Hi, I'd like to add a small radio-controlled quadcopter to our online range that also works as a hovercraft on smooth floors and as a boat on fresh water. A motorcycle rider sits on top, mirror-bright, because that's what sells it in a video. Buyers are 14 and up. Plan for 100,000 a year. It answers our 2.4 GHz handset and holds its height by itself. Handset and charging lead are sold alongside, so leave them out.

Ready for land or water it must fit within 200 x 200 x 100 mm and weigh no more than 100 g. It runs on 3.7 V, draws no more than 17 W in the hover and stays up for 9 minutes. On a half-empty battery it must still climb. Changing from one use to another is done by hand, without tools or small loose parts. If it is swamped, it must stay afloat.

We pay for every return, so think about what goes wrong at home. When it bumps flat into a wall, the wall must not reach a blade. A broken propeller has to be replaceable without tools. The battery comes out to charge on a USB lead, is closed against water and can't go in the wrong way round. The craft ships assembled, and a 1 m drop in its carton must leave it working.

The designer's answer:

**What three uses ask of one craft**

Flight sets the mass. Water and floor set the footprint. I allow about 70 g for what flies, so each rotor carries about 17 g in the hover and needs a good margin above that. On the floor the craft needs an air cushion and a push from behind. On water it needs buoyancy that a leak can't take away.

**Leave the hull behind when flying**

A hull fixed to the aircraft would be simplest. The four motors give about 28 g of thrust each, 112 g in all. The aircraft is estimated at 68 g and the hull at 16 g. On a half-charged cell with warm motors I expect about 82 g of thrust. That is 1.2 times the aircraft alone, but less than the 84 g of both, so the fixed hull could not climb. The aircraft therefore lifts out.

Separate pusher fans on the aircraft would add at least 7 g of motors and cut that 1.2 to below 1.1. Instead the two rear ducts turn upright. The front pair blows down through two wells, and the rear pair pushes and steers by unequal thrust.

**A hull that cannot sink**

A closed ABS shell with 1 mm walls has two faces of roughly 170 cm² each. They alone weigh 340 x 0.1 x 1.05 = 36 g, which brings the craft to 104 g, and a crack would flood it. Solid polypropylene bead foam at 35 g/l weighs about 452 cm³ x 0.035 = 16 g and floats on its own material. It is moulded with steam.

The sole is a flat band about 6.5 mm wide round a plenum 2 mm deep, or 5 mm where the wells feed it. The cushion covers about 150 cm², so 0.82 N needs some 55 Pa. A front fan at full thrust gives 0.27 N over 20 cm², about 130 Pa. Afloat I expect a draught of 7 mm. The lowest rear blade tips stand 12 mm above the hull's bottom, which leaves 4 to 5 mm of air.

Each front ring sits in its well on a ledge. Three foam ribs overlap it by 0.8 mm, more than the foam's expected 0.5 mm scatter. I expect about 10 N to pull the aircraft out.

**Rotors and their rings**

Each rotor is an 8 x 16 mm coreless motor with a two-blade, 51 mm propeller pressed on its 1 mm shaft. Full thrust takes 1.45 mN m, which is the motor's rating. Torque follows thrust, so the hover takes 1.45 x 17/28 = 0.88 mN m. The motor's own bushes carry the shaft.

The ring is 58.4 mm across its lip. The blade tip lies 3.7 mm inside that line, so a wall meets the ring first. The blades run above the lip, so the ring does not keep fingers out from the side. Motors, propellers and spokes must therefore sit deeper together, until the lip stands above the blades; sunk without the spokes, the blades would all but touch them. How deep has to be tried with a test finger laid level across the lip, as the mouth stays open from above.

The can is pressed into a short 7.9 mm seat. Three catches reach 0.6 mm over its front, so that it stays put when the owner pulls a propeller off. Frame and ducts are PP, which lets the catches and the battery latches flex.

**Turning the rear ducts**

Both rear rings and their axle are one PP moulding, so they turn together. The fold axis crosses both rotor axes, so thrust has no lever about it. Two motors of 3.6 g, centred 6 mm off the axis, give only 0.4 mN m. The detent can therefore be sized for knocks: it should let go at about 40 mN m, or 1.4 N on a rim 29.2 mm out.

A greased cam on the axle runs on a 0.3 mm stainless leaf. Loose in the hand, the leaf is bent 10° further at its hump. On seats 12.3 and 16.9 mm from the axle that is 0.175 x 12.3 x 16.9 / 29.2 = 1.2 mm of preload, about 7 N. On the cam's crest I expect 15 N. A single crest means that the ducts always run on to a stop.

**Nine minutes from one cell**

Nine minutes at 17 W is 2.55 Wh. A 700 mAh pouch cell holds 2.59 Wh and weighs about 17 g with its protection board. The supply draws about 4.5 A in the hover, and 700 mAh / 4.5 A is 9.3 minutes to an empty cell. A larger cell would need a larger bay, and the folding rings already pass the bay's corners by only 0.35 mm.

Cell and board sit in an ABS case, welded all round, with a closed-back socket pressed into it. A narrow nose keys the case to its bay. Two latches hold it, and a lip at each end takes finger and thumb.

Full throttle draws 10.1 A. The cell allows 10.5 A, but the battery connector only 9 A for good and 15 A for 10 s. The controller therefore throttles back after 10 s.

**Board, leads and water**

One flight board carries radio, controller, inertial sensor, barometer and the four motor transistors. The barometer sits under open-cell foam. The quarter-wave aerial is a wire.

Each motor has two 0.7 mm leads and a keyed plug rated 2.5 A. The plug drops through a 4.8 x 3.7 mm opening in the pod, and the leads press sideways into the wide spoke. The rear leads run on in a groove under the axle and wind round a neck beside the cam, with slack for the 90° turn. The switch slot in the canopy is open, so the board is lacquered after soldering, with barometer, switch and plug contacts masked, and a wet switch is wired to stay off.

**Covers and rider**

The canopy is ABS because seat, handlebar and lens are cemented to it. The rider is cemented to seat and handlebar. The rider is two ABS halves, vacuum-metallised and lacquered. The lens is PC. At 100,000 a year these pieces, the frame, the ducts, the PP propellers and the battery case are injection moulded, with draft. The canopy's walls are about 1 mm. The leaf is stamped, and the foam pads are die cut.

**Assembly and service**

The motors go into frame and carrier. Leaf and carrier drop into the tail from above, then the board goes in with four screws and the motor plugs are fitted. The finished canopy closes the axle's bearings and takes four screws from below. Propellers and battery go on last. The owner is to change both without tools. A motor means opening the canopy.

**Check against the brief**

- Size: met, about 175 x 172 x 87 mm.
- Mass: met on estimate, 68 + 16 = 84 g, rated at a round 80 g. It depends on the foam grade: at 150 g/l the hull would weigh 68 g and the limit would be missed.
- 3.7 V: met. Hover power: 4.5 x 3.7 = 16.7 W, to be tested, with almost nothing in hand.
- Nine minutes: missed with a useful reserve. With a tenth of the charge kept back it is 8.4 minutes, and I expect 7 to 9. Lifting 7 minutes to 9 takes about 1100 mAh, as the cell's extra 10 g must be lifted too: 7 x 1100/700 / (78/68)^1.5 = 9. That means a larger bay, over 20 W in the hover and, since 82/78 = 1.05 times the weight is too little to count on for the climb at half charge, stronger motors on top of 84 + 10 = 94 g. So I ask the buyer: are 7 minutes enough, or may the hover draw more and the craft pass 100 g?
- Climb at half charge: to be tested, about 1.2 times the weight. After 10 s the controller allows 1.8 A a motor, about 19.4 g of thrust each, and 4 x 19.4 / 68 = 1.14.
- Height hold, 2.4 GHz link, floor cushion and draught: to be tested.
- Afloat when swamped: met in the hull, 452 cm³ of solid foam against 84 g. Flown without the hull, the aircraft has no float. That stays open: it needs foam under the canopy, or the buyer's word on whether it must float alone.
- Change by hand: met, with no loose small parts. The leaf's life is to be tested, because its stress on the crest is high: 107 N mm / 0.126 mm³ = 850 MPa, which calls for full-hard 301.
- Wall against blade: met, 3.7 mm when level, and the lip leads until the craft leans atan(3.7/2.5) = 56° into the wall.
- Propeller change: not yet shown. The 0.03 mm press fit must let go by hand and still hold as the PP creeps, which is to be tested. In one colour the two hands would be easy to mix up, and a wrong one pushes the wrong way. Those that turn clockwise are therefore white and the others black, and a spare goes where its colour was.
- Battery: removable and keyed, met, as turned round it stops 4.5 mm short of the pins. The socket alone would take a charging plug reversed, so the USB lead's plug needs a hood keyed to the case's nose. The seal at the pressed socket is to be tested.
- Mirror-bright rider: met by the metallised finish.
- Buyers of 14 and up: missed while the blades can cut them.
- Shipped assembled: met, docked in its hull. 1 m carton drop: to be tested.
- 100,000 a year: the processes suit it. In 2000 hours that is a craft every 72 s, for which cavities and cycle times are to be worked out.

**Open points, not yet in the model that follows**

- Blades below the lip: missed, and it holds up release, since fingers can be cut. From above they reach the blades even then, so a guard over the mouth has to be worked out too.
- Flight time: cell, bay and motors wait for the buyer's answer, and so does release.
- Float without the hull: foam under the canopy, unless the buyer says that the aircraft need not float alone.

design.py (build123d, millimetres) builds the pieces and their assembly, and ends with product, the parts list, where each made piece names the folder of its shop programs. Its other words: bodies: what moves as one, the first standing still; joins: how the copies of a body hold; joints: a tree, each at 0 in the pose drawn; holds_by: the pair that keeps a setting, or hand, or load; flexible: thin and springy; stops: copies that meet at the end of a range; cables: drawn only; order: each copy with the way it comes from, and how far; show: about six seconds of the product at work; comes_out: pulls right out; bends: pressed aside as the other moves; yearly: how many are made in a year; spec: the ratings, loads, sizes and flows of such a product; drives: what moves each axis; balances: it walks, flies, swims or balances. Part 1 of 2:

FILE: design.py
"""Three-in-one hovercraft quadcopter with rider, docked in its foam hull, rear ducts upright."""
import functools
import math

from build123d import *

# x is the craft's right, y is forward, and the hull's bottom lies on z = 0.

SIDES = (-1, 1)
DRAFT = 1
WALL, FRAME_WALL = 1.0, 0.85  # ABS covers; PP frame and ducts
GLUE_GAP = 0.2  # on a diameter
FAR = 130  # beyond every piece

# Axes
SEAM_Z = 37.5  # seam of frame and canopy, and height of the fold axis
FRONT_X, FRONT_Y = 35, 35  # front rotors
REAR_X, FOLD_Y = 36, -39  # rear rotors
FOLD = 90
FRONT_SPOKE = 35  # the front ducts' wide spokes point inward and this far aft
DOCK_LIFT = 45

# Duct, about its rotor axis, z = 0 at the seam, the wide spoke along x
RING_R, RING_LOW = 26.1, -2.6
LIP_R, LIP_Z, LIP_EDGE, FLARE_Z = 29.2, 4.5, 0.8, 0.5
SPOKE_ANGLES, SPOKE_W, SPOKE_H = (120, 240), 1.9, 2.6
ARM_W, ARM_H, CHANNEL_W, CHANNEL_H = 4.0, 4.0, 1.8, 3.0  # the wide spoke is a channel for the leads
SPOKE_FLAT_R, SPOKE_ROOT_R, SPOKE_ROOT_Z, SPOKE_SWEEP = 24.5, 3, -8.2, 70
PINCH_W, PINCH_AT = 1.3, (2.9, 8, 17)  # ribs in the channel pinch the pair of leads at these radii
POD_R, POD_TOP, POD_WAIST, POD_FOOT, POD_ROUND, POD_RIB = 5.15, 1.6, -7.6, -17.5, 1.8, 0.55  # the foot stands 1 clear of the leads
POD_BORE, POD_SEAT_H = 7.9, 2.2  # the can is pressed into a short seat, and three catches hold its front
PLUG_WAY = (4.8, 3.7)  # a motor's plug passes the pod's floor and the tub's wall by this opening
CATCH_ANGLES = (60, 180, 300)
CATCH_W, CATCH_R, CATCH_ROOT, CATCH_KNEE, CATCH_SLIT, CATCH_SLIT_Z = 3.0, 5.5, -5.2, -4.3, 1.0, -4.2
CATCH_RIB_W, CATCH_RIB_H = 0.6, 0.25  # along both edges of a catch
BARB, BARB_H, BARB_PLAY = 0.6, 1.4, 0.2
WINDOW_W, WINDOW_R, WINDOW_TOP = 2.2, 3.2, -8.4

# Coreless motor 8 x 16, 3.7 V: a 1 mm shaft and two thin-wall leads of AWG 26
MOTOR_D, MOTOR_L, MOTOR_NOSE, SHAFT_D, SHAFT_L, LEAD_D = 8, 16, 2.5, 1.0, 5.5, 0.7
MOTOR_Z = 2  # front face of the can, in the duct

# Propeller, z = 0 under its hub
PROP_Z, HUB_D, HUB_H, HUB_BORE = 3.7, 4.2, 5.0, 0.97
BLADE_Z, BLADE_T, BLADE_EDGE, BLADE_CAMBER = 2.4, 0.9, 0.6, 0.04
BLADE = [(1.2, 2.6, 28), (3.5, 4.0, 28), (7, 6.3, 26), (11, 8.2, 22), (15, 9.3, 18), (19, 9.3, 15),
         (22, 8.3, 13), (24, 6.5, 12), (25, 4.5, 11), (25.5, 2.2, 11)]  # radius, chord, angle
FRONT_PROP_TURN, REAR_PROP_TURN = {-1: 42, 1: 137}, 135

# Body: in plan a star between four scallops
SCALLOP_R, NOSE_Y, TAIL_Y, WING_X = 30, 40.3, -55.5, 37.5
DROOP_X, DROOP_RUN, DROOP_Z = 28.5, 2, 34.3  # the seam steps down at the wing tips
TUB_DRAFT, TUB_Z, TUB_ROUND, TUB_CORNER, CHIN, TAIL_CHIN = 2, 27, 2.2, 2.4, 5.5, 3
GATE_LAND = (4.4, 0.5)  # a square land on the tail's rim, where the gate is trimmed
CANOPY_DRAFT, CANOPY_ROUND = 4, 1.2
DASH_Z, SADDLE_Z, SADDLE_WALL = 61.4, 47.6, 1.25
SPINE = [(NOSE_Y, SEAM_Z), (39.7, 42), (36.4, 50), (28.3, 60), (24, DASH_Z), (-24, DASH_Z), (-26.4, 64.6),
         (-30, 64.6), (-41.3, 47.4), (-55, 45.6), (TAIL_Y, SEAM_Z)]  # y, z
FLANK = [(WING_X, DROOP_Z), (37.2, 36.8), (25.2, 43.4), (21.2, 43.9), (20.6, 45.3), (17.6, 47.3), (13.1, 55), (6.2, 67)]  # x, z
SADDLE = [(12.9, 70), (12.3, 61), (10.6, 53.5), (7.6, SADDLE_Z), (-9.6, SADDLE_Z), (-18.3, 57.4), (-22, 56.9), (-25.2, 60.4), (-26, 70)]  # y, z
SADDLE_WINDOWS = [(3, 12.5, -8, 6.3), (-12.5, -3, -8, 6.3), (-7.5, 7.5, -17, -10.6)]  # from x, to x, from y, to y; under the seat
NOSE_FACET = [(0.6, 39.7, 42), (3.9, 32.5, 54.8), (5, 36.8, 42)]  # three points of the facet on each side of the nose
# Gussets from a front ring to the tub: angle from the wide spoke, width, and their foot and top at the tub, from the seam
WEBS = [(-35, 1.8, -6.5, 0), (5, 2.2, -5.2, 0), (28, 1.2, -5.2, 0), (54, 2.4, -7.8, DROOP_Z - SEAM_Z)]
PLUG_GATE_ANGLE, PLUG_GATE_Z, TONGUE_PLAY = -22, -4.5, 0.15  # the front plugs enter the tub here, and tongues of the canopy close the gates
TAIL_TAB = (-46.6, -43.6, 0.8, 1.1)  # on each side of the tail, under the seam: from y, to y, how far proud, height
TAIL_NUB = (1.8, 45.5)  # on each side of the canopy, over the axle: width, and z of its top
LAMP_ANGLE, LAMP_Z, LAMP_HOLE = 128, 40.2, 2.0  # tail lamp, on the right rear scallop

# Thread-forming screws 1.4 x 5 and their bosses
SCREW_D, SCREW_L, SCREW_HEAD, SCREW_HEAD_H, PILOT, PILOT_DEPTH, SCREW_HOLE = 1.4, 5, 2.7, 1.15, 1.1, 4.8, 1.6
BOSS_D, BOSS_Z, TOWER_D, TOWER_BORE, TOWER_TOP, TOWER_PLATE = 3.0, 33.4, 5.2, 3.2, 34.1, 1.0
CANOPY_SCREWS = [(0, 34.6), (-29.5, -2), (29.5, -2), (0, -51.2)]
BOARD_SCREWS = [(-17.8, -2), (17.8, -2), (0, 25.9), (0, -22)]  # one stands by each pair of motor sockets

# Fold: axle, greased cam and leaf spring. The leaf's hump lies against a steep knee of the cam and keeps the lug on its stop, with all play taken up.
# The ducts break away under a finger, and from the cam's single crest run on to the nearer stop
AXLE_D, AXLE_PLAY, AXLE_GROOVE_Z, BEARING_IN, BEARING_W = 7.2, 0.3, -1.7, 4.55, 11.2
CAM_X, CAM_KNEE_R = 2.4, 0.7
CAM_CORE = (-1.5, 1.5, 0.3, 1.9)  # a pocket from above keeps the walls there thin: from x, to x, from y, to y
CAM = [(3, 0), (4.5, 6), (5, 25), (5.5, FOLD / 2)]  # foot, knee, flank and crest: radius, and angle from the hump in flight
NECK_D, NECK_X, NECK_FLARE = 5.2, 4.3, 1.8  # beside the cam the leads wind round a neck, open to the side
LUG_W, LUG_R, COLLAR_LUG_R = 2.6, 7.4, 5.4  # the quadrant that meets the stops, and the two that locate the axle between its bearings
STOP_W, STOP_Y, STOP_RIB_W = 1.8, (5.3, 8.2), 0.8  # a rib ties each stop to the screw boss beyond it
LEAF_W, LEAF_T, LEAF_Z, LEAF_PLAY, LEAF_CORNER = 8.4, 0.3, 32, 0.2, 0.3
LEAF_SEAT, LEAF_SEAT_D = 1.2, 1.1  # its tips lie loose on round ridges, this far from its ends
LEAF_ARMS = {-1: (13.5, 9), 1: (18.1, 12.5)}  # aft and fore of the axle: length, and where the fork reaches its full width
FORK_ROOT, FORK_R, FORK_W = 4.9, 0.8, (2.4, 5.9)  # the forks pass the stops, the tail's tower and the board's post, and even out the stress
HUMP_R, HUMP_ANGLE, HUMP_FLANK = 1.2, 55, 0.35
LEAF_FREE = 10  # the hump's crest is bent so much further than it sits
ROOT_OFFSET = 3.5  # a rear ring's wall thickens toward the axle, along a circle this far off its centre
SWING_GAP = 0.35  # between a folding ring's lip and the battery bay's corner
DRAINS, DRAIN_D = [(0, FOLD_Y), (0, 29.7), (-23, -2), (23, -2)], 2  # in the tail, the nose and the wings

# Battery module in its bay under the belly. Its narrow nose keys it: turned round, it meets the belly 4.5 short of the pins
PACK_W, PACK_L, PACK_Y, PACK_R, PACK_Z, PACK_TOP, PACK_WALL, PACK_DRAFT = 27.4, 35.4, -2, 3.2, 22, 35.5, 1.0, 0.6  # 1 mm is free over the cell, which may swell by a tenth
PACK_NOSE_W, PACK_NOSE_L, PACK_NOSE_R = 15.6, 4.5, 1.6
PACK_ENDS = {-1: PACK_Y - PACK_L / 2, 1: PACK_Y + PACK_L / 2 + PACK_NOSE_L}
PACK_LIP = (10, 1.3, 1.1)  # at both ends, for finger and thumb: width, how far proud, height
LID_TOP = PACK_Z + PACK_WALL  # the lid's edge is a shear joint all round, drawn without the 0.2 that melts
BAY_PLAY, BAY_Z, BAY_ROOF, BAY_GRIP = 0.2, 23.6, 35.55, 19.4  # the skirt is open at both ends
BAY_WINDOW = (-8.5, 8.5, -16, 11)  # in its roof: from x, to x, from y, to y
LATCH_W, LATCH_T, LATCH_SLIT, LATCH_ROOT, LATCH_CAP = 8, 1.5, 1.25, 32, 2  # each hangs from the cap of a box beside the bay
LATCH_BARB, LATCH_RAMP, LATCH_TIP = 0.7, 35, 20.3  # the two let go at about 12 N, and end above the pods' feet
CELL_T, CELL_W, CELL_L, CELL_R = 10, 25, 33, 2  # pouch cell 102533
GUARD_W, GUARD_L, GUARD_T = 13, 4.5, 3.6  # its protection board
CELL_TAB_X, CELL_TAB_T = 5.6, 0.3
CELL_PAD, CELL_PAD_CORNER = (18, 26, 0.5), 2  # double-sided foam tape between cell and lid
CELL_Z = LID_TOP + CELL_PAD[2]
POWER_W, POWER_L, POWER_H, POWER_PITCH, POWER_PIN, POWER_PIN_L, POWER_HOLE = 6.4, 3.2, 2, 3, 1.0, 4.2, 1.2
POWER_GRIP, POWER_COLLAR = 0.02, 2.2  # the socket is closed at the back, and is pressed into a collar of the case: on each side, and how deep
CELL_Y = PACK_Y + CELL_L / 2  # where cell and protection board meet
POWER_Y, GUARD_Z = CELL_Y + GUARD_L - POWER_L / 2 - 0.1, CELL_Z + (CELL_T - GUARD_T) / 2
GUARD_RIB, GUARD_PLAY = (10, 1.0), 0.2  # ribs over and under the protection board take the connector's pull and push

# Flight board and what stands on it
BOARD_Z, BOARD_T, BOARD_GAP, BOARD_X, BOARD_NOSE, BOARD_TAIL = 37.7, 0.8, 1.7, 26.2, 31.4, -26
BOARD_TOP = BOARD_Z + BOARD_T
LEAD_BITE_R, LEAD_BITE = 32.2, 1.7  # the front leads come up through the board's edge
SOCKET_AT = {"front": (3.1, 21.4), "rear": (4.7, -22.4)}  # the right ones
SOCKET_W, SOCKET_L, SOCKET_H, SOCKET_PITCH, SOCKET_HOLE, PLUG_H = 4.25, 3.2, 4.2, 1.25, 0.5, 4.4  # PicoBlade 1.25 mm
SOCKET_OFFSET, PLUG_GRIP = 0.45, 0.04  # the housing lies this far off its pins
BARO_AT, BARO_SIZE, BARO_PAD, BARO_PAD_CORNER = (-22.5, -2), (2, 2.5, 0.95), (5, 5, 3), 1
AERIAL_AT, AERIAL_HOLE, AERIAL_D = (-14.8, -8.5), 0.7, 0.5
HEAD_LAMP_AT, TAIL_LAMP_AT = (0, 29.4), (15.3, -12.5)
SWITCH_X, SWITCH_Y, SWITCH_HOLE = 23.1, -2, 0.9

# Slide switch, as sold
SLIDE_SWITCH_L = 8.5  # body length along the travel
SLIDE_SWITCH_W = 3.7  # body width
SLIDE_SWITCH_H = 3.5  # body height, along the lever
SLIDE_SWITCH_TURN = 0  # 0: lever up from the board, 90: lever level with the board
SLIDE_SWITCH_MID = 1.75  # height of the body's middle above the board
SLIDE_SWITCH_LEVER = 3  # how far the lever stands out
SLIDE_SWITCH_LEVER_X = 2  # lever size along the travel
SLIDE_SWITCH_LEVER_Y = 1.5  # lever size across
SLIDE_SWITCH_TRAVEL = 2  # travel from one position to the next
SLIDE_SWITCH_WAYS = 2  # positions
SLIDE_SWITCH_PINS = [[-2.5, 0], [0, 0], [2.5, 0]]  # pins' places on the board, x and y
SLIDE_SWITCH_PEGS = []  # x of the frame's solder legs, if it has them
SLIDE_SWITCH_PIN = 0.6  # pin width
SWITCH_AT = Location((SWITCH_X, SWITCH_Y, BOARD_TOP), (0, 0, 90))
SWITCH_PINS = [(SWITCH_X, SWITCH_Y + along) for along, _ in SLIDE_SWITCH_PINS]

# Seat, handlebar and lens
SEAT_FLANK = [(16.7, 42), (16.2, 48.8), (12.6, 55.2), (9.0, 60.3), (4.5, 62.2)]  # x, z at the tank
SEAT_RAKE, SEAT_INSET, SEAT_ROUND = 4, 1.0, 1.6
ENGINE_Y, ENGINE_X, ENGINE_FINS = (-4.4, 3), 12.6, [(15.2, 49.4), (14.4, 50.9), (13.5, 52.2)]  # x, z of each fin's corner
SEAT_PEGS, PEG_D, PEG_L = [(0, 4), (0, -5.5)], 2.4, 1.4
GRIP_Y, GRIP_Z, GRIP_X, GRIP_D, GRIP_RIB_D, GRIP_RIBS, GRIP_PITCH = 19, 65.4, 14.6, 3.1, 3.5, 5, 1.7
DASH_PLAN = [(3.9, 13.6), (5.8, 15.6), (5.8, 21.4), (3.0, 23.7)]  # x, y at the grips' height
DASH_TOP, DASH_TILT, DIAL, TAB_W, TAB_T = 67.8, 12, (3.6, 2.8, 0.25), 4.4, 1.2
LENS_TIP, LENS_L, LENS_W, LENS_LAND, LENS_H = 1.5, 10.4, 6.2, 1.1, 0.65
LENS_SINK, LENS_BORDER = 0.5, 0.45  # it lies in a recess of the nose
LENS_PLUG_Y, LENS_PLUG_Z, LENS_PLUG_D = 30.4, 53, 2.6  # it leads the head lamp's light through the nose

# Rider; the suit's folds and the fingers are left smooth
HELMET, HELMET_R, RIDER_WALL = (0, 7.6, 79.9), 7.3, 1.4
CHIN_BAR, CHIN_BAR_R, VISOR_DEPTH, VISOR_PIVOT = (0, 10.4, 76.6), 4.6, 0.6, (7, 78.8, 2.6)  # pivot: y, z, diameter
VISOR = [(8.9, 77.6), (11, 76.7), (17, 76.4), (17, 80.9), (8.9, 80.5)]  # y, z
BROW, BROW_H = [(8.6, 80), (17, 80.4), (17, 82.1), (8.6, 81.3)], 0.25  # y, z of the ridge over the visor
BACK = Vector(0, 0, 1).rotate(Axis.X, 24)  # the torso's sections lean so
BELT = (-11.6, 67.3, 6.4, 4.55, 1.4)  # y, z, half width, half depth, breadth
TORSO = [(-20.9, 64.1, 2.6, 1.6), (-19.9, 64.6, 5.2, 3.5), (-17.2, 65.5, 6.8, 4.7), (-13.5, 66.5, 6.5, 4.5), (-10, 68.1, 5.8, 4.0),
         (-6, 70.3, 6.3, 4.4), (-2, 72.3, 7.1, 4.7), (1.2, 73.8, 7.1, 4.2), (3.4, 75, 5.4, 3.1), (4.6, 75.7, 2.7, 1.6)]  # y, z, half width, half depth
TORSO_ROOM_ENDS = [(-19.6, 64.8, 2.4, 1.4), (2.8, 74.7, 2.4, 1.4)]
SHOULDER, ELBOW, WRIST, KNUCKLE = (6.3, 1.0, 73.4), (11, 5.4, 67.7), (10.4, 14, 68.2), (10.6, 19.2, 67.7)
HIP, KNEE, ANKLE, TOE = (5, -15.4, 65.4), (12.6, -4.6, 61), (17, -12.8, 53.1), (19.3, -8.4, 49.5)
LIMBS = {  # from, to, half depths along it, and the most that it is half thick across the craft
    "upper arm": (SHOULDER, ELBOW, (3.1, 3.0, 2.6, 2.3), 2.7),
    "forearm": (ELBOW, WRIST, (2.6, 2.5, 2.2, 1.8), 2.25),
    "glove": ((10.4, 14.2, 68.2), KNUCKLE, (2.25, 1.85, 2.2, 2.25), 2.25),
    "thigh": (HIP, KNEE, (3.7, 3.7, 3.3, 2.7), 3.3),
    "shin": (KNEE, ANKLE, (3.0, 2.5, 2.9, 2.5, 2.1), 2.25),
    "boot": (ANKLE, TOE, (2.4, 2.3, 1.9, 1.5), 2.2)}
RIDER_PEG_Y, RIDER_PEG_D, RIDER_PEG_BOSS_D, RIDER_PEG_Z, RIDER_SEAT_Z = -14.5, 3, 4.4, 57.8, 60.55
RIDER_PINS, RIDER_PIN_D, RIDER_PIN_L, RIDER_BOSS_D = [(7.6, 80.4), (-5, 70.8)], 1.3, 1.8, 3.5  # y, z

# Hull: half outlines run from the stern to the bow
STERN_Y, DECK_Z, WAIST_Z, STERN_ROUND, SCOOP_ROUND = -63.5, 32.6, 20, 1.5, 2
GUNWALE = [(71.5, -67), (80.4, -45), (85.4, -25), (87.4, -5), (86.2, 15), (81.4, 36), (73.5, 55), (63.6, 70), (50.4, 85), (35, 97), (18, 105.2), (0, 108)]
TUCK = [10.3, 9.2, 9, 9, 8.6, 7.5, 5.3, 3, 1.5, 1.2, 1.2, 1.2]  # how far the foot lies inside each of those points
BILGE = [(0, 1), (2, 0.76), (12, 0.17)]  # z, and share of the tuck
HULL_LEVELS = [(WAIST_Z, 0), (24, 0.4), (33.4, 10.6)]  # z, and how far inside the gunwale
DECK_LINE = [(-70, 27.6), (-45, 31), (-20, DECK_Z), (45, DECK_Z), (70, 31.5), (112, 27.8)]  # y, z
HOOD_LEVELS, HOOD_TOP = [(26.5, 6.2), (35.2, 13)], 40.2
HOOD_CROWN = [(46, 46), (42, 55), (34, 61.5), (24, 67), (12, 71.5), (0, 73.5)]
COLLAR_R, COLLAR_Z, COLLAR_ROUND, COLLAR_DRAFT, COLLAR_END_X = 34.6, 41, 2.0, 5, 38.6
CHEVRON = [(16, 38), (16, 59.4), (0, 72.7)]
WELL_R, WELL_PLAY, WELL_CLEAR = 25.6, 0.5, 0.4
WELL_RIBS, WELL_RIB_W, WELL_GRIP = (-65, 25, 150), 8, 0.8  # three ribs squeeze each ring by more than the foam's scatter of 0.5, and let go at about 10 N in all
SCOOP_X, SCOOP_Y, SCOOP = 35, -38, [(31.6, 36), (30.4, 23), (26, 14), (17, 8.6), (5, 7)]  # radius, z
NOTCH, NOTCH_ROUND = [(19, -37.6), (35, -66)], 4
TREAD = [(41.6, -2.7), (51, -6.6), (59, -12.6), (65.6, -20), (70.4, -28.6), (72.6, -8), (72, 10), (68.6, 29), (41.6, 12)]
TREAD_DEPTH, RIB_W, RIB_ROUND, RIB_BOW = 1.3, 3.5, 0.7, 400
RIBS = [(47.1, -1.4, 1.4), (54.5, -4.6, 5.2), (61.2, -9.4, 10.6), (68.2, -17.6, 19.4)]  # x, from y, to y
POCKET_PLAY = 0.5  # round the belly in its recess
# The hull is solid and floats on its foam alone. Its underside is a flat sole round a shallow plenum, with a raked bow that trims it level
SOLE_W, PLENUM_H, PLENUM_Y, PLENUM_R, PLENUM_DRAFT = 6.5, 2, 68, 4, 20
FEED_X, FEED_Y, FEED_H, FEED_R = 63, (4, 40), 5, 12  # the plenum is deeper where the lift air leaves the wells
BOW_RAKE_Y, BOW_RAKE = 74, 22  # it draws 7, and the water stays 4.5 under the rear blades' tips


# ---------------------------------------------------------------- drafted and rounded features

def lean(height, angle=DRAFT):
    return height * math.tan(math.radians(angle))


def level(x, y, z0, z1):
    """The plane at z0 that faces z1."""
    return Plane((x, y, z0), x_dir=(1, 0, 0), z_dir=(0, 0, 1 if z1 > z0 else -1))


def post(x, y, z0, z1, d, angle=DRAFT):
    """A round boss or hole, d across at z0, narrowing toward z1."""
    plane, h = level(x, y, z0, z1), abs(z1 - z0)
    return Solid.make_cone(d / 2, d / 2 - lean(h, angle), h, plane) if angle else Solid.make_cylinder(d / 2, h, plane)


def pad(x0, x1, y0, y1, z0, z1, r=0, angle=DRAFT):
    """A block or pocket with this outline at z0, narrowing toward z1."""
    plane = level((x0 + x1) / 2, (y0 + y1) / 2, z0, z1)
    with BuildPart() as block:
        with BuildSketch(plane):
            RectangleRounded(abs(x1 - x0), abs(y1 - y0), r) if r else Rectangle(abs(x1 - x0), abs(y1 - y0))
        extrude(amount=abs(z1 - z0))
        if angle:
            draft(block.faces().sort_by(Axis.Z)[1:-1], plane, angle)
    return block.part


def rod(x0, x1, d, y=0, z=0):
    """A cylinder along x."""
    return Solid.make_cylinder(d / 2, abs(x1 - x0), Plane((min(x0, x1), y, z), x_dir=(0, 0, 1), z_dir=(1, 0, 0)))


def prism(points, plane, half=FAR, inset=0):
    """A polygon drawn on the plane and run through it both ways."""
    with BuildPart() as bar:
        with BuildSketch(plane):
            with BuildLine():
                Polyline(*points, close=True)
            make_face()
            if inset:
                offset(amount=-inset, kind=Kind.INTERSECTION)
        extrude(amount=half, both=True)
    return bar.part


def turning(profile):
    """A polygon of (radius, z) revolved about z."""
    with BuildPart() as body:
        with BuildSketch(Plane.XZ):
            with BuildLine():
                Polyline(*profile, close=True)
            make_face()
        revolve(axis=Axis.Z)
    return body.part


def both_halves(points):
    """A right-hand run of points, followed by its mirror image."""
    return [*points, *((-x, v) for x, v in reversed(points) if x)]


def turned(shape, *angles):
    return [Rot(0, 0, a) * shape for a in angles]


def edges_at(shape, points):
    return [min(shape.edges(), key=lambda e: (e @ 0.5 - Vector(p)).length) for p in points]


def creases(shape, angle):
    """The edges at which two faces meet at more than the angle."""
    normals = {}
    for face in shape.faces():
        for edge in face.edges():
            normals.setdefault(edge, []).append(face.normal_at(edge @ 0.5))
    return ShapeList(e for e, n in normals.items() if len(n) == 2 and n[0].get_angle(n[1]) > angle)


# ---------------------------------------------------------------- duct: ring, three spokes and motor pod

def spoke_sweep(h):
    """The arc that runs so high above the spokes' underside, from the ring in to the pod."""
    return RadiusArc((SPOKE_FLAT_R, RING_LOW + h), (SPOKE_ROOT_R, SPOKE_ROOT_Z + h), SPOKE_SWEEP)


def spoke_band(low, high, outer):
    """The band between two heights above the spokes' swept underside, from the pod out to a radius."""
    with BuildSketch(Plane.XZ) as band:
        with BuildLine():
            for h in (low, high):
                Line((outer, RING_LOW + h), (SPOKE_FLAT_R, RING_LOW + h))
                add(spoke_sweep(h))
            Line((outer, RING_LOW + low), (outer, RING_LOW + high))
            Line((SPOKE_ROOT_R, SPOKE_ROOT_Z + low), (SPOKE_ROOT_R, SPOKE_ROOT_Z + high))
        make_face()
    return band.sketch


def spoke(width, height, radius):
    with BuildPart() as bar:
        extrude(spoke_band(0, height, RING_R + FRAME_WALL / 2), amount=width / 2, both=True)
        along = [e for e in bar.edges() if abs((e @ 0.5).Y) > width / 4 and abs((e % 0.5).Z) < 0.9]
        fillet([e for e in along if e.bounding_box().max.Z > RING_LOW + height - 0.1], radius)
    return bar.part


def channel(outer):
    """The lead way: across the pod's floor, up its wall and out under the wide spoke, less the ribs that pinch the leads."""
    top, low = RING_LOW + CHANNEL_H + 0.1, POD_FOOT - 2
    with BuildPart() as way:
        extrude(spoke_band(-2, CHANNEL_H, outer), amount=CHANNEL_W, both=True)
        add(pad(0.5, POD_R + POD_RIB + 1, -CHANNEL_W, CHANNEL_W, POD_FOOT - 1, SPOKE_ROOT_Z, angle=0))
        add(pad(0, outer + 1, -CHANNEL_W / 2, CHANNEL_W / 2, top, low, angle=-0.6), mode=Mode.INTERSECT)
        for r in PINCH_AT:
            pinch_z = MOTOR_Z - MOTOR_L if r < POD_R else SPOKE_ROOT_Z + CHANNEL_H + lean(r - SPOKE_ROOT_R, 20)
            add([post(r, side * (PINCH_W / 2 + 0.6), pinch_z + 1, pinch_z - 5, 1.25, 0.6) for side in SIDES], mode=Mode.SUBTRACT)
    return way.part


def pod_rib(width):
    """Runs down the pod under a spoke."""
    with BuildPart() as rib:
        add(pad(MOTOR_D / 2 - 0.5, POD_R + POD_RIB, -width / 2, width / 2, SPOKE_ROOT_Z + 1.4, POD_FOOT + POD_ROUND / 2, angle=0.6))
        chamfer(rib.edges().group_by(Axis.Z)[0].sort_by(Axis.X)[-1], 2 * POD_RIB)
    return rib.part


def pod_window():
    """The slot under a catch: it shows the can, drains the pod, and lets in the steel that forms the barb."""
    # it runs out through the pod's foot
    with BuildPart() as slot:
        add(pad(WINDOW_R, POD_R + 1, -WINDOW_W / 2, WINDOW_W / 2, POD_FOOT - 1, WINDOW_TOP, angle=0.6))
        fillet(slot.edges().group_by(Axis.Z)[-1].filter_by(Axis.X), 0.7)
    return slot.part


@functools.cache
def duct():
    bore, hook = POD_BORE / 2, MOTOR_Z + BARB_PLAY
    tab = [(bore - 1, CATCH_ROOT), (POD_R - 0.3, CATCH_ROOT), (CATCH_R + CATCH_RIB_H, CATCH_KNEE), (POD_R - 0.15 + CATCH_RIB_H, hook + BARB_H), (bore - 1, hook + BARB_H)]
    between_ribs = [(CATCH_R + 0.02, CATCH_ROOT + 0.3), (CATCH_R + 1, CATCH_ROOT + 0.3), (CATCH_R + 1, hook + BARB_H), (POD_R - 0.15, hook + BARB_H)]
    flute = CATCH_W / 2 - CATCH_RIB_W
    barb = [(MOTOR_D / 2 - BARB, hook), (bore, hook), (bore + 0.22, WINDOW_TOP + 0.5), (bore + 0.45, WINDOW_TOP + 0.5),
            (bore + 0.45, hook + BARB_H), (bore + 0.28, hook + BARB_H), (MOTOR_D / 2 - BARB, hook + 0.3)]
    way_l, way_w = (size / 2 for size in PLUG_WAY)
    with BuildPart() as part:
        with BuildSketch(Plane.XZ):  # ring with its bell mouth
            with BuildLine():
                inner = Line((RING_R, RING_LOW), (RING_R + lean(FLARE_Z - RING_LOW), FLARE_Z))
                bell = TangentArc(inner @ 1, (LIP_R - FRAME_WALL, LIP_Z), tangent=inner % 1)
                lip = Polyline(bell @ 1, (LIP_R - 0.3, LIP_Z), (LIP_R, LIP_Z - 0.3), (LIP_R, LIP_Z - LIP_EDGE))
                outer = Line((RING_R + FRAME_WALL, RING_LOW), (RING_R + FRAME_WALL + lean(-RING_LOW), 0))
                TangentArc(outer @ 1, lip @ 1, tangent=outer % 1)
                Line(inner @ 0, outer @ 0)
            make_face()
        revolve(axis=Axis.Z)
        with BuildSketch(Plane.XZ) as pod:
            with BuildLine():
                Polyline((0, POD_TOP), (POD_R - lean(POD_TOP - POD_WAIST), POD_TOP), (POD_R, POD_WAIST),
                         (POD_R - lean(POD_WAIST - POD_FOOT), POD_FOOT), (0, POD_FOOT), close=True)
            make_face()
            fillet(pod.vertices().group_by(Axis.Y)[0].sort_by(Axis.X)[-1], POD_ROUND)
        revolve(axis=Axis.Z)
        add(spoke(ARM_W, ARM_H, 1.3))
        add(turned(spoke(SPOKE_W, SPOKE_H, 0.8), *SPOKE_ANGLES))
        add([pod_rib(ARM_W - 0.1), *turned(pod_rib(SPOKE_W - 0.1), *SPOKE_ANGLES)])
        add(turned(prism(tab, Plane.XZ, CATCH_W / 2 + 0.15), *CATCH_ANGLES))
        add(turned(prism(between_ribs, Plane.XZ, CATCH_W) & pad(bore, CATCH_R + 2, -flute, flute, hook + 2, CATCH_ROOT), *CATCH_ANGLES), mode=Mode.SUBTRACT)
        add(post(0, 0, hook + 2, MOTOR_Z - MOTOR_L, POD_BORE, 0), mode=Mode.SUBTRACT)  # press fit for the 8 mm can
        add(post(0, 0, MOTOR_Z - MOTOR_L + POD_SEAT_H, hook + 2, MOTOR_D + 0.03, -0.65), mode=Mode.SUBTRACT)
        lead_in = turning([(0, POD_TOP - 0.5), (bore - 0.03, POD_TOP - 0.5), (bore + 0.4, POD_TOP + 0.01), (0, POD_TOP + 0.01)])
        add(lead_in - turned(prism(tab, Plane.XZ, CATCH_W / 2 + 0.3), *CATCH_ANGLES), mode=Mode.SUBTRACT)
        add(turned(prism(barb, Plane.XZ, WINDOW_W / 2 - 0.15), *CATCH_ANGLES))
        for side in SIDES:
            slit = pad(bore - 2, CATCH_R + 1, side * (CATCH_W / 2 - 0.08), side * (CATCH_W / 2 + CATCH_SLIT + 0.08), hook + 2, CATCH_SLIT_Z, angle=0.6)
            add(turned(slit, *CATCH_ANGLES), mode=Mode.SUBTRACT)
        add(turned(pod_window(), *CATCH_ANGLES), mode=Mode.SUBTRACT)
        add(pad(-way_l, way_l, -way_w, way_w, POD_FOOT, MOTOR_Z - MOTOR_L, 0.6), mode=Mode.SUBTRACT)
    return part.part


def front_duct_at(side):
    return Location((side * FRONT_X, FRONT_Y, SEAM_Z), (0, 0, 90 + side * (90 + FRONT_SPOKE)))


def rear_duct_at(side):
    """In the carrier, which is moulded lying flat about the fold axis."""
    return Location((side * REAR_X, 0, 0), (0, 0, 90 + side * 90))


CARRIER_AT = Location((0, FOLD_Y, SEAM_Z), (-FOLD, 0, 0))
ROTORS = {"front left": front_duct_at(-1), "front right": front_duct_at(1),
          "rear left": CARRIER_AT * rear_duct_at(-1), "rear right": CARRIER_AT * rear_duct_at(1)}


# ---------------------------------------------------------------- frame

def scallops(r0, z0, z1, angle):
    """What the four ducts take out of the body: radius r0 at z0, less toward z1."""
    return [pad(side * (x - r0), side * FAR, y - way * r0, way * FAR, z0, z1, r0, angle)
            for side in SIDES for x, y, way in ((FRONT_X, FRONT_Y, 1), (REAR_X, FOLD_Y, -1))]


def corners(z, nose, tail):
    """Near the body's eight upright corners."""
    right = (FRONT_X - SCALLOP_R, nose), (WING_X, FRONT_Y - SCALLOP_R), (WING_X, FOLD_Y + SCALLOP_R), (REAR_X - SCALLOP_R, tail)
    return [(side * x, y, z) for side in SIDES for x, y in right]


def below_seam():
    return prism(both_halves([(FAR, 0), (FAR, DROOP_Z), (DROOP_X + DROOP_RUN, DROOP_Z), (DROOP_X, SEAM_Z)]), Plane.XZ)


@functools.cache
def tub(inset=0.0):
    """The frame's belly, or with an inset the room in it; it runs on above the seam."""
    top, over = SEAM_Z + 3, 3 / (SEAM_Z - TUB_Z)
    with BuildPart() as belly:
        add(prism([(NOSE_Y + CHIN * over, top), (NOSE_Y - CHIN, TUB_Z), (TAIL_Y + TAIL_CHIN, TUB_Z), (TAIL_Y - TAIL_CHIN * over, top)], Plane.YZ, inset=inset))
        add(prism(both_halves([(WING_X - 0.5, TUB_Z - 2), (WING_X + 0.4, top + 2)]), Plane.XZ, inset=inset), mode=Mode.INTERSECT)
        add(scallops(SCALLOP_R + inset + lean(SEAM_Z - TUB_Z + 2, TUB_DRAFT), TUB_Z - 2, top + 2, TUB_DRAFT), mode=Mode.SUBTRACT)
        fillet(edges_at(belly.part, corners((top + TUB_Z) / 2, NOSE_Y - CHIN / 3, TAIL_Y + TAIL_CHIN / 3)), TUB_CORNER - inset)
        fillet(belly.faces().sort_by(Axis.Z)[0].edges(), TUB_ROUND - inset)
    return belly.part


def bay(grow, z0, z1, angle=PACK_DRAFT):
    """The battery module's outline with its nose, grown by so much."""
    w, nose = PACK_W / 2 + grow, PACK_NOSE_W / 2 + grow
    return (pad(-w, w, PACK_ENDS[-1] - grow, PACK_Y + PACK_L / 2 + grow, z0, z1, PACK_R + grow, angle)
            + pad(-nose, nose, PACK_Y, PACK_ENDS[1] + grow, z0, z1, PACK_NOSE_R + grow, angle))


def latch_crest():
    """The height at which a barb's ramp, run through the battery module's lower edge, ends."""
    return PACK_Z - lean(LATCH_BARB, LATCH_RAMP)


def latch(side):
    """A finger of the bay's wall. Its barb lies under the battery module, with a ramp each way."""
    x, catch = PACK_W / 2 + BAY_PLAY, PACK_W / 2 - LATCH_BARB
    outline = [(catch, latch_crest()), (catch, latch_crest() - 0.15), (x, LATCH_TIP), (x + LATCH_T + 0.2, LATCH_TIP), (x + LATCH_T + 0.2, TUB_Z + FRAME_WALL / 2),
               (x, TUB_Z + FRAME_WALL / 2), (x, PACK_Z + lean(BAY_PLAY, LATCH_RAMP))]
    return prism([(side * u, z) for u, z in outline], Plane.XZ.offset(-PACK_Y), LATCH_W / 2 + 0.2)


def latch_window(side, z1):
    """The steel that comes through the bay's roof and forms the top of a latch's barb."""
    x = PACK_W / 2 + BAY_PLAY
    return pad(side * (x - 1.6), side * (x + 0.19), PACK_Y - LATCH_W / 2 - 0.35, PACK_Y + LATCH_W / 2 + 0.35, SEAM_Z, z1, angle=0.55)


def latch_box(side):
    """Stands on the tub's floor round a latch, and backs the bay's wall above it."""
    x, half, cap = PACK_W / 2 + BAY_PLAY, LATCH_W / 2 + LATCH_SLIT + FRAME_WALL, LATCH_ROOT + LATCH_CAP
    return (pad(side * (x + 0.3), side * (x + LATCH_T + LATCH_SLIT + FRAME_WALL), PACK_Y - half, PACK_Y + half, TUB_Z + FRAME_WALL / 2, cap, angle=0.6)
            + pad(side * (x + 0.4), side * (x + LATCH_T), PACK_Y - half + 0.5, PACK_Y + half - 0.5, cap, BAY_ROOF + FRAME_WALL, angle=0.6))


def latch_slits(side):
    """They free a latch at both edges and behind."""
    x, half = PACK_W / 2 + BAY_PLAY, LATCH_W / 2 + LATCH_SLIT
    back = side * (x + LATCH_T + LATCH_SLIT)
    return [pad(side * (x + LATCH_T), back, PACK_Y - half, PACK_Y + half, LATCH_TIP - 0.5, LATCH_ROOT, angle=0.6),
            *(pad(side * (x - 1), back, PACK_Y + way * (LATCH_W / 2 - 0.1), PACK_Y + way * half, LATCH_TIP - 0.5, LATCH_ROOT, angle=0.6) for way in SIDES)]


def web(width, low, top):
    """From a front ring's wall and lip to the tub, in the duct's coordinates."""
    outline = [(RING_R + 0.5, RING_LOW), (RING_R + FRAME_WALL + 0.2, RING_LOW), (SCALLOP_R + 0.2, low),
               (SCALLOP_R + 0.6, low), (SCALLOP_R + 0.6, top), (LIP_R + 0.14, top),
               (LIP_R + 0.04, LIP_Z - LIP_EDGE + 0.3), (LIP_R - 0.3, LIP_Z - LIP_EDGE + 0.3), (RING_R + 1.7, LIP_Z - 1.5), (RING_R + 0.5, FLARE_Z)]
    with BuildPart() as rib:
        add(prism(outline, Plane.XZ, width))
        add(pad(RING_R - 1, SCALLOP_R + 2, -width / 2, width / 2, LIP_Z, low - 1, angle=0.6), mode=Mode.INTERSECT)
    return rib.part


def lead_notch():
    """Where a front duct's leads pass over the tub's rim, in the duct's coordinates."""
    return pad(LIP_R + 0.05, SCALLOP_R + 2, -CHANNEL_W / 2, CHANNEL_W / 2, 1, BAY_ROOF + FRAME_WALL - SEAM_Z, angle=0)


def plug_gate(side):
    """The notch by which a front motor's plug enters the tub. Its leads then slide along the rim to their own notch."""
    half = PLUG_WAY[0] / 2
    return front_duct_at(side) * Rot(0, 0, side * PLUG_GATE_ANGLE) * pad(LIP_R + 0.3, SCALLOP_R + 2, -half, half, PLUG_GATE_Z, 1, angle=-2)


def bearing_pad(side, z1):
    """The tail's wall, thickened round a journal, from the seam to z1."""
    return pad(side * BEARING_IN, side * (BEARING_IN + 3), FOLD_Y - BEARING_W / 2, FOLD_Y + BEARING_W / 2, SEAM_Z, z1, angle=-0.6)


def axle_room():
    return rod(-10, 10, AXLE_D + AXLE_PLAY, FOLD_Y, SEAM_Z)


def swing_room():
    """What the rear rings' lips need as they fold. It flattens the bay's rear corners."""
    reach = math.hypot(LIP_R, LIP_Z - 0.3) + SWING_GAP
    return [post(side * REAR_X, FOLD_Y, SEAM_Z, BAY_Z - 1, 2 * reach, -0.55) for side in SIDES]


def tower_bore(x, y):
    return post(x, y, TUB_Z - 1, BOSS_Z - TOWER_PLATE, TOWER_BORE + 0.1, 0.6)


def power_window(z0, z1, play):
    return pad(-POWER_W / 2 - play, POWER_W / 2 + play, POWER_Y - POWER_L / 2 - play, POWER_Y + POWER_L / 2 + play, z0, z1, angle=0)


def frame_fittings():
    """What stands in the tub: screw towers, board posts, bearings, the fold's stops and the leaf's seats."""
    with BuildPart() as fittings:
        for x, y in CANOPY_SCREWS:
            add(post(x, y, TUB_Z, TOWER_TOP, TOWER_D + 0.2, 0.6))
        for x, y in BOARD_SCREWS:
            add(post(x, y, TUB_Z, BOARD_Z, BOSS_D + 0.2, 0.6))
        for side in SIDES:
            add(bearing_pad(side, TUB_Z))
            add(post(side * (PACK_NOSE_W / 2 + 1.6), PACK_Y + PACK_L / 2 + 1.9, BAY_ROOF + FRAME_WALL, TUB_Z, 4, -0.6))  # fills the nook beside the bay's nose
        for way, (length, _) in LEAF_ARMS.items():
            add(pad(-STOP_W / 2, STOP_W / 2, FOLD_Y + way * STOP_Y[0], FOLD_Y + way * STOP_Y[1], SEAM_Z, TUB_Z, 0.5, -0.6))
            (_, boss_y), rib_top = (BOARD_SCREWS[-1], BAY_ROOF + FRAME_WALL) if way > 0 else (CANOPY_SCREWS[-1], TOWER_TOP)
            add(pad(-STOP_RIB_W / 2, STOP_RIB_W / 2, FOLD_Y + way * sum(STOP_Y) / 2, boss_y, rib_top, TUB_Z, angle=-0.6))
            seat, end, half, r = FOLD_Y + way * (length - LEAF_SEAT), FOLD_Y + way * (length + LEAF_PLAY), LEAF_W / 2 + 1.5, LEAF_SEAT_D / 2
            add([rod(-half, half, LEAF_SEAT_D, seat, LEAF_Z - r), pad(-half - 0.1, half + 0.1, seat - way * (r + 0.05), end + way * 0.5, LEAF_Z - r, TUB_Z, angle=-0.6)])  # seat
            add(pad(-half, half, end, end + way * 1.5, LEAF_Z + 2, TUB_Z, angle=-0.6))  # and the lip that takes the cam's side thrust
        add(tub(FRAME_WALL / 2), mode=Mode.INTERSECT)
    return fittings.part


@functools.cache
def make_frame():
    roof_top, tail_x = BAY_ROOF + FRAME_WALL, REAR_X - SCALLOP_R
    tab_y0, tab_y1, tab_out, tab_h = TAIL_TAB
    with BuildPart() as frame:
        add(tub())
        add(below_seam(), mode=Mode.INTERSECT)
        add(pad(-tail_x - tab_out, tail_x + tab_out, tab_y0, tab_y1, SEAM_Z, SEAM_Z - tab_h, 0.3, 3))
        add(tub(FRAME_WALL), mode=Mode.SUBTRACT)
        add(pad(-GATE_LAND[0] / 2, GATE_LAND[0] / 2, TAIL_Y, TAIL_Y + FRAME_WALL / 2, SEAM_Z, SEAM_Z - GATE_LAND[1], angle=0))
        add([plug_gate(side) for side in SIDES], mode=Mode.SUBTRACT)
        add(frame_fittings())
        add(axle_room(), mode=Mode.SUBTRACT)
        for side in SIDES:  # front ducts
            webs = [Rot(0, 0, side * angle) * web(*size) for angle, *size in WEBS]
            add([front_duct_at(side) * piece for piece in (duct(), *webs)])
        # battery bay
        add(bay(BAY_PLAY + FRAME_WALL, TUB_Z + FRAME_WALL / 4, roof_top) - swing_room())
        add(bay(BAY_PLAY + FRAME_WALL + 0.01, BAY_Z, SEAM_Z, -PACK_DRAFT) - tub(FRAME_WALL / 2) - swing_room())  # its skirt, and its corners where they stand out of the tub
        add([latch_box(side) for side in SIDES])
        add(bay(BAY_PLAY, BAY_Z - 0.5, BAY_ROOF), mode=Mode.SUBTRACT)
        add(pad(-BAY_GRIP / 2, BAY_GRIP / 2, PACK_Y - PACK_L, PACK_Y + PACK_L, BAY_Z - 0.5, TUB_Z, angle=5), mode=Mode.SUBTRACT)
        add([power_window(BAY_ROOF - 1, SEAM_Z, 0.3), pad(*BAY_WINDOW, BAY_ROOF - 1, SEAM_Z, 2, 0)], mode=Mode.SUBTRACT)
        for side in SIDES:
            add(latch(side))
            add(latch_window(side, PACK_Z + lean(BAY_PLAY, LATCH_RAMP)), mode=Mode.SUBTRACT)
            add(latch_slits(side), mode=Mode.SUBTRACT)
        for x, y in CANOPY_SCREWS:
            add(tower_bore(x, y), mode=Mode.SUBTRACT)
            add(post(x, y, TOWER_TOP + 0.1, BOSS_Z, BOSS_D + 0.4, 6), mode=Mode.SUBTRACT)  # pilot for the canopy's boss
            add(post(x, y, TUB_Z, BOSS_Z, SCREW_HOLE, 0), mode=Mode.SUBTRACT)
        for x, y in BOARD_SCREWS:
            add(post(x, y, BOARD_Z, BOARD_Z - PILOT_DEPTH, PILOT, 0), mode=Mode.SUBTRACT)
        add([post(x, y, TUB_Z - 0.5, TUB_Z + FRAME_WALL + 0.1, DRAIN_D, 0) for x, y in DRAINS], mode=Mode.SUBTRACT)
        add([front_duct_at(side) * way for side in SIDES for way in (channel(LIP_R + 0.15), lead_notch())], mode=Mode.SUBTRACT)
    return frame.part


# ---------------------------------------------------------------- rear fold

def rear_channel():
    """The lead way grows shallow at the ring, and runs on as a groove under the axle as far as the cam."""
    ramp = [(RING_R - 7, RING_LOW + CHANNEL_H), (RING_R - 1, AXLE_GROOVE_Z), (REAR_X, AXLE_GROOVE_Z), (REAR_X, LIP_Z), (RING_R - 7, LIP_Z)]
    return channel(REAR_X - CAM_X - 0.5) - prism(ramp, Plane.XZ, ARM_W)


def neck(side):
    """What the leads' neck takes off the axle: the groove flares into it, and it runs half way round."""
    x0, x1, out = side * CAM_X, side * NECK_X, AXLE_D
    with BuildPart() as cut:
        add(pad(x0, side * (NECK_X + NECK_FLARE), -CHANNEL_W / 2 + 0.1, out, 0, -out, angle=-0.6))
        add(pad(x1, side * REAR_X, CHANNEL_W / 2 - 0.1, 2 * out, 0, -out, NECK_FLARE, 0.6), mode=Mode.SUBTRACT)
        add(pad(x0, x1, 0.1, out, 0, out, angle=-0.6))
        add(rod(-REAR_X, REAR_X, NECK_D), mode=Mode.SUBTRACT)
    return cut.part


def cam_outline():
    """On the axle's middle plane; in flight it points forward and down."""
    near = [Vector(0, -r).rotate(Axis.Z, angle) for r, angle in CAM]
    far = [Vector(0, -r).rotate(Axis.Z, FOLD - angle) for r, angle in CAM]
    with BuildSketch(Plane.YZ) as lobe:
        with BuildLine():
            Polyline(near[1], near[0], (0, 0), far[0], far[1])
            ThreePointArc(*near[1:])
            ThreePointArc(*far[1:])
        make_face()
        fillet([v for v in lobe.vertices() if Vector(v).length > AXLE_D / 2], CAM_KNEE_R)
    return lobe.sketch


def quadrant(x0, x1, r):
    """Its flat faces lie on the seam's plane, one in flight and one in the hull."""
    return rod(-REAR_X, REAR_X, 2 * r) & pad(x0, x1, -r - 1, 0.04, 0, r + 1, angle=0.6)

def make_rear_carrier():
    ring_x = REAR_X - RING_R
    in_wall = [(RING_R + FRAME_WALL / 2, FLARE_Z), (RING_R + 1.6, LIP_Z - 1.4), (LIP_R - 0.3, LIP_Z - LIP_EDGE + 0.2)]
    throat = turning([(0, -AXLE_D), (RING_R + FRAME_WALL / 2, -AXLE_D), *in_wall, (LIP_R - 0.3, AXLE_D), (0, AXLE_D)])
    root = post(ROOT_OFFSET, 0, LIP_Z - LIP_EDGE + 0.1, RING_LOW, 2 * (LIP_R - 0.1 - ROOT_OFFSET))
    with BuildPart() as carrier:
        extrude(cam_outline(), amount=CAM_X + 1, both=True)
        add(pad(-CAM_X, CAM_X, -AXLE_D, AXLE_D, 0, -AXLE_D, angle=0.6), mode=Mode.INTERSECT)
        add([rod(-ring_x, ring_x, AXLE_D), quadrant(-LUG_W / 2, LUG_W / 2, LUG_R)])
        for side in SIDES:
            add(quadrant(side * CAM_X, side * NECK_X, COLLAR_LUG_R))
            add(rear_duct_at(side) * root)
            add(pad(side * (REAR_X - LIP_R), side * ring_x, -AXLE_D / 2 + 0.02, AXLE_D / 2 - 0.02, 0, LIP_Z - LIP_EDGE + 0.15, angle=0.6))  # fills up to the lip
            add(rear_duct_at(side) * throat, mode=Mode.SUBTRACT)
        add([rear_duct_at(side) * duct() for side in SIDES])
        add([rear_duct_at(side) * rear_channel() for side in SIDES], mode=Mode.SUBTRACT)
        add([*(neck(side) for side in SIDES), pad(*CAM_CORE, AXLE_D / 2, -NECK_D / 2, 0.4)], mode=Mode.SUBTRACT)
    return carrier.part


def hump_line():
    """The fore half of the leaf's middle line, as y and z: from the hump's crest to its foot."""
    r, slope = HUMP_R + LEAF_T / 2, math.radians(HUMP_ANGLE)
    bend = Vector(r * math.sin(slope), -r * (1 - math.cos(slope)))
    flank = Vector(HUMP_FLANK, 0).rotate(Axis.Z, -HUMP_ANGLE)
    crest = Vector(0, LEAF_T / 2 - (2 * bend + flank).Y)
    return [crest, crest + bend, crest + bend + flank, crest + 2 * bend + flank]


def leaf_plan(way):
    """The corners of an arm's right prong, as x, y and radius: from the fork's root out and round its tip."""
    length, full = LEAF_ARMS[way]
    narrow, wide = (w / 2 for w in FORK_W)
    return [(narrow, way * FORK_ROOT, FORK_R), (wide, way * full, FORK_R), (wide, way * length, LEAF_CORNER), (LEAF_W / 2, way * length, LEAF_CORNER)]


def make_detent_leaf():
    """As it sits, with level arms; z = 0 on its seats."""
    crest, *fore = hump_line()
    aft = [Vector(-p.X, p.Y) for p in fore]
    with BuildPart() as leaf:
        with BuildSketch(Plane.YZ):
            with BuildLine() as middle:
                ThreePointArc(aft[0], crest, fore[0])
                for way, (start, end, foot) in ((-1, aft), (1, fore)):
                    flank = Line(start, end)
                    TangentArc(end, foot, tangent=flank % 1)
                    Line(foot, (way * (LEAF_ARMS[way][0] + 1), foot.Y))
                offset(amount=LEAF_T / 2)
            make_face()
        extrude(amount=LEAF_W, both=True)
        with BuildSketch() as plan:
            right = [*leaf_plan(1), *reversed(leaf_plan(-1))]
            Polygon(*both_halves([(x, y) for x, y, _ in right]), align=None)
            for x, y, r in right:
                fillet([v for v in plan.vertices() if math.dist((abs(v.X), v.Y), (x, y)) < 0.01], r)
        extrude(amount=crest.Y + 1, both=True, mode=Mode.INTERSECT)
    return leaf.part


# ---------------------------------------------------------------- canopy, seat, handlebar and lens

@functools.cache
def fairing(inset=0.0):
    """The canopy's body, or with an inset the room in it; it runs on below the seam."""
    low, top = DROOP_Z - 3, FLANK[-1][1] + 1
    a, b, c = map(Vector, NOSE_FACET)
    wedge = Solid.make_cylinder(20, 10, Plane(a, z_dir=(b - a).cross(c - a)).offset(-inset))
    with BuildPart() as shell:
        add(prism([(NOSE_Y + lean(SEAM_Z - low, 7.6), low), *SPINE[1:-1], (TAIL_Y - lean(SEAM_Z - low, 3.5), low)], Plane.YZ, inset=inset))
        add(prism(both_halves([(WING_X + lean(DROOP_Z - low + 1, 6.8), low - 1), *FLANK[1:]]), Plane.XZ, inset=inset), mode=Mode.INTERSECT)
        add(scallops(SCALLOP_R + inset + lean(top - SEAM_Z, CANOPY_DRAFT), top, low - 2, CANOPY_DRAFT), mode=Mode.SUBTRACT)
        if not inset:
            fillet([e for e in creases(shell.part, 30) if e.bounding_box().max.Z > low + 1], CANOPY_ROUND)
        add([wedge, wedge.mirror(Plane.YZ)], mode=Mode.SUBTRACT)
        add(prism(SADDLE, Plane.YZ, inset=-inset * SADDLE_WALL / WALL), mode=Mode.SUBTRACT)
    return shell.part


def lamp_port():
    """The tail lamp's hole, formed by a side core from astern."""
    x, y, _ = Vector(REAR_X, FOLD_Y) + Vector(SCALLOP_R + WALL / 2, 0).rotate(Axis.Z, LAMP_ANGLE)
    return Solid.make_cone(LAMP_HOLE / 2, LAMP_HOLE / 2 + lean(FAR / 2), FAR / 2, Plane((x, y + 1.8, LAMP_Z), z_dir=(0, -1, 0)))


def canopy_holes():
    """Through the canopy along z: the seat's pegs, the saddle's windows, the handlebar's tab, the lens's plug and the switch's lever."""
    slot_l, slot_w = (SLIDE_SWITCH_LEVER_X + SLIDE_SWITCH_TRAVEL + 1) / 2, (SLIDE_SWITCH_LEVER_Y + 1) / 2
    tab_w, tab_t = (TAB_W + GLUE_GAP) / 2, (TAB_T + GLUE_GAP) / 2
    return [*(post(x, y, SADDLE_Z + 1, SADDLE_Z - 2, PEG_D + GLUE_GAP, 0) for x, y in SEAT_PEGS),
            *(pad(*window, SADDLE_Z - 2, DASH_Z, 1.5, -1) for window in SADDLE_WINDOWS),
            pad(-tab_w, tab_w, GRIP_Y - tab_t, GRIP_Y + tab_t, DASH_Z + 1, DASH_Z - 2, angle=0),
            post(0, LENS_PLUG_Y, DASH_Z, LENS_PLUG_Z, LENS_PLUG_D + GLUE_GAP, 0),
            pad(SWITCH_X - slot_w, SWITCH_X + slot_w, SWITCH_Y - slot_l, SWITCH_Y + slot_l, SADDLE_Z, BOARD_TOP + 3, 0.3, 0)]


def tongue(side):
    """Closes a plug gate of the tub, flush with its wall."""
    half, low = PLUG_WAY[0] / 2 + lean(-PLUG_GATE_Z, 2) - TONGUE_PLAY, PLUG_GATE_Z + TONGUE_PLAY
    wall = turning([(SCALLOP_R + 0.02, 0), (SCALLOP_R + WALL - 0.02, 0), (SCALLOP_R + WALL - 0.07, low), (SCALLOP_R + 0.07, low)])
    return front_duct_at(side) * Rot(0, 0, side * PLUG_GATE_ANGLE) * (wall & pad(LIP_R, SCALLOP_R + 2, -half, half, 0, low, angle=2))


def tail_nub(side):
    width, top = TAIL_NUB
    x = REAR_X - SCALLOP_R
    return pad(side * (x - WALL), side * x, FOLD_Y - width / 2, FOLD_Y + width / 2, SEAM_Z + 1, top, 0.4, 0.6)


@functools.cache
def make_canopy():
    with BuildPart() as canopy:
        add(fairing())
        add(fairing(WALL), mode=Mode.SUBTRACT)
        add(below_seam(), mode=Mode.SUBTRACT)
        for side in SIDES:
            add([bearing_pad(side, DASH_Z) & fairing(WALL / 2), tongue(side), tail_nub(side)])
        add(Solid.extrude(lens_outline(LENS_BORDER + WALL / 2), (0, 0, -WALL / math.cos(nose_slope()))) & fairing(WALL / 2))  # backs the lens's recess
        extrude(lens_outline(LENS_BORDER), amount=2 * LENS_SINK, dir=(0, 0, 1), mode=Mode.SUBTRACT)
        for x, y in CANOPY_SCREWS:
            add(post(x, y, BOSS_Z, DASH_Z, BOSS_D, -0.6) & fairing(WALL / 2))
            add(post(x, y, BOSS_Z, BOSS_Z + PILOT_DEPTH, PILOT, 0), mode=Mode.SUBTRACT)
        add([axle_room(), lamp_port(), *canopy_holes()], mode=Mode.SUBTRACT)
    return canopy.part


@functools.cache
def seat_body(inset=0.0):
    """Tank and seat, or with an inset the room under them."""
    pivot = Axis((0, SADDLE[1][0], SADDLE_Z), (1, 0, 0))
    with BuildPart() as body:
        add(prism(both_halves(SEAT_FLANK), Plane.XZ, 50, inset).rotate(pivot, SEAT_RAKE))
        if not inset:
            fillet([e for e in creases(body.part, 15) if e.length > 90 and (e @ 0.5).Z > SADDLE_Z + 3], SEAT_ROUND)
        add(scallops(SCALLOP_R + SEAT_INSET + inset + lean(30, CANOPY_DRAFT), SEAM_Z + 30, SEAM_Z, CANOPY_DRAFT), mode=Mode.SUBTRACT)
        for side in SIDES:  # engine bay, with the cylinder's fins as steps
            steps, x_before = [], SEAT_FLANK[0][0] + 2
            for x, z in ENGINE_FINS:
                steps += [(x + 0.05, steps[-1][1] if steps else SADDLE_Z - 8), (x, z)]
            outline = [(x_before, SADDLE_Z - 8), *steps, (ENGINE_X, steps[-1][1]), (ENGINE_X - 0.2, DASH_Z + 5), (x_before, DASH_Z + 5)]
            middle, half = sum(ENGINE_Y) / 2, (ENGINE_Y[1] - ENGINE_Y[0]) / 2
            add(prism([(side * x, z) for x, z in outline], Plane.XZ.offset(-middle), half + inset, -inset), mode=Mode.SUBTRACT)
    return body.part


def rider_socket():
    return post(0, RIDER_PEG_Y, DASH_Z + 2, RIDER_PEG_Z - 0.3, RIDER_PEG_D + GLUE_GAP, 0)


def make_seat():
    with BuildPart() as seat:
        add(seat_body())
        add(seat_body(WALL), mode=Mode.SUBTRACT)
        add(prism(SADDLE, Plane.YZ), mode=Mode.INTERSECT)
        for x, y in SEAT_PEGS:
            add(post(x, y, SADDLE_Z, DASH_Z + 2, PEG_D + 0.5, -0.6) & seat_body(WALL / 2))
            add(post(x, y, SADDLE_Z, SADDLE_Z - PEG_L + 0.3, PEG_D, 0))
            add(post(x, y, SADDLE_Z - PEG_L + 0.3, SADDLE_Z - PEG_L, PEG_D, 45))
        add(post(0, RIDER_PEG_Y, RIDER_PEG_Z, DASH_Z, RIDER_PEG_D + 2 * WALL, -1) & seat_body(WALL / 2))
        add(rider_socket(), mode=Mode.SUBTRACT)
    return seat.part


def dash_outline(z, inset, tilt=0):
    with BuildSketch(Plane.XY.offset(z)) as plan:
        with BuildLine():
            Polyline(*both_halves(DASH_PLAN), close=True)
        make_face()
        if inset:
            offset(amount=-inset, kind=Kind.INTERSECTION)
    return plan.sketch.face().outer_wire().rotate(Axis((0, GRIP_Y, z), (1, 0, 0)), tilt)


def dash_room(z0):
    return Solid.make_loft([dash_outline(z0, 1.5), dash_outline(DASH_TOP - 1.4, 1.7, DASH_TILT)], ruled=True)


def make_handlebar():
    with BuildPart() as bar:
        add(Solid.make_loft([dash_outline(DASH_Z, 0.5), dash_outline(GRIP_Z, 0), dash_outline(DASH_TOP, 0.9, DASH_TILT)], ruled=True))
        with BuildSketch(Plane.XY.offset(GRIP_Z).shift_origin((0, GRIP_Y, GRIP_Z))):  # ribbed grips
            with BuildLine():
                rib = (0, GRIP_D), (0.3, GRIP_RIB_D), (1, GRIP_RIB_D), (1.3, GRIP_D)
                ribs = [(GRIP_X - k * GRIP_PITCH - along, d / 2) for k in range(GRIP_RIBS) for along, d in rib]
                Polyline(*both_halves([(GRIP_X + 0.02, 0), *ribs]), close=True)
            make_face()
        revolve(axis=Axis((0, GRIP_Y, GRIP_Z), (1, 0, 0)))
        add(dash_room(DASH_Z - 0.5), mode=Mode.SUBTRACT)
        with BuildSketch(Plane((0, GRIP_Y - 0.3, DASH_TOP - 0.06), x_dir=(1, 0, 0), z_dir=Vector(0, 0, 1).rotate(Axis.X, DASH_TILT))):  # dial
            Ellipse(*DIAL[:2])
        extrude(amount=DIAL[2], both=True)
        add(pad(-TAB_W / 2, TAB_W / 2, GRIP_Y - TAB_T / 2, GRIP_Y + TAB_T / 2, DASH_Z, DASH_TOP - 1, angle=-0.6))
        add(pad(-TAB_W / 2, TAB_W / 2, GRIP_Y - TAB_T / 2, GRIP_Y + TAB_T / 2, DASH_Z, DASH_Z - PEG_L, angle=0))
    return bar.part


def nose_slope():
    (y0, z0), (y1, z1) = SPINE[2:4]
    return math.atan2(z1 - z0, y0 - y1)


def nose_plane():
    """The floor of the recess that carries the lens; its y runs up the slope."""
    y, z = SPINE[2]
    return Plane((0, y, z - LENS_SINK), x_dir=(-1, 0, 0), z_dir=(0, math.sin(nose_slope()), math.cos(nose_slope())))
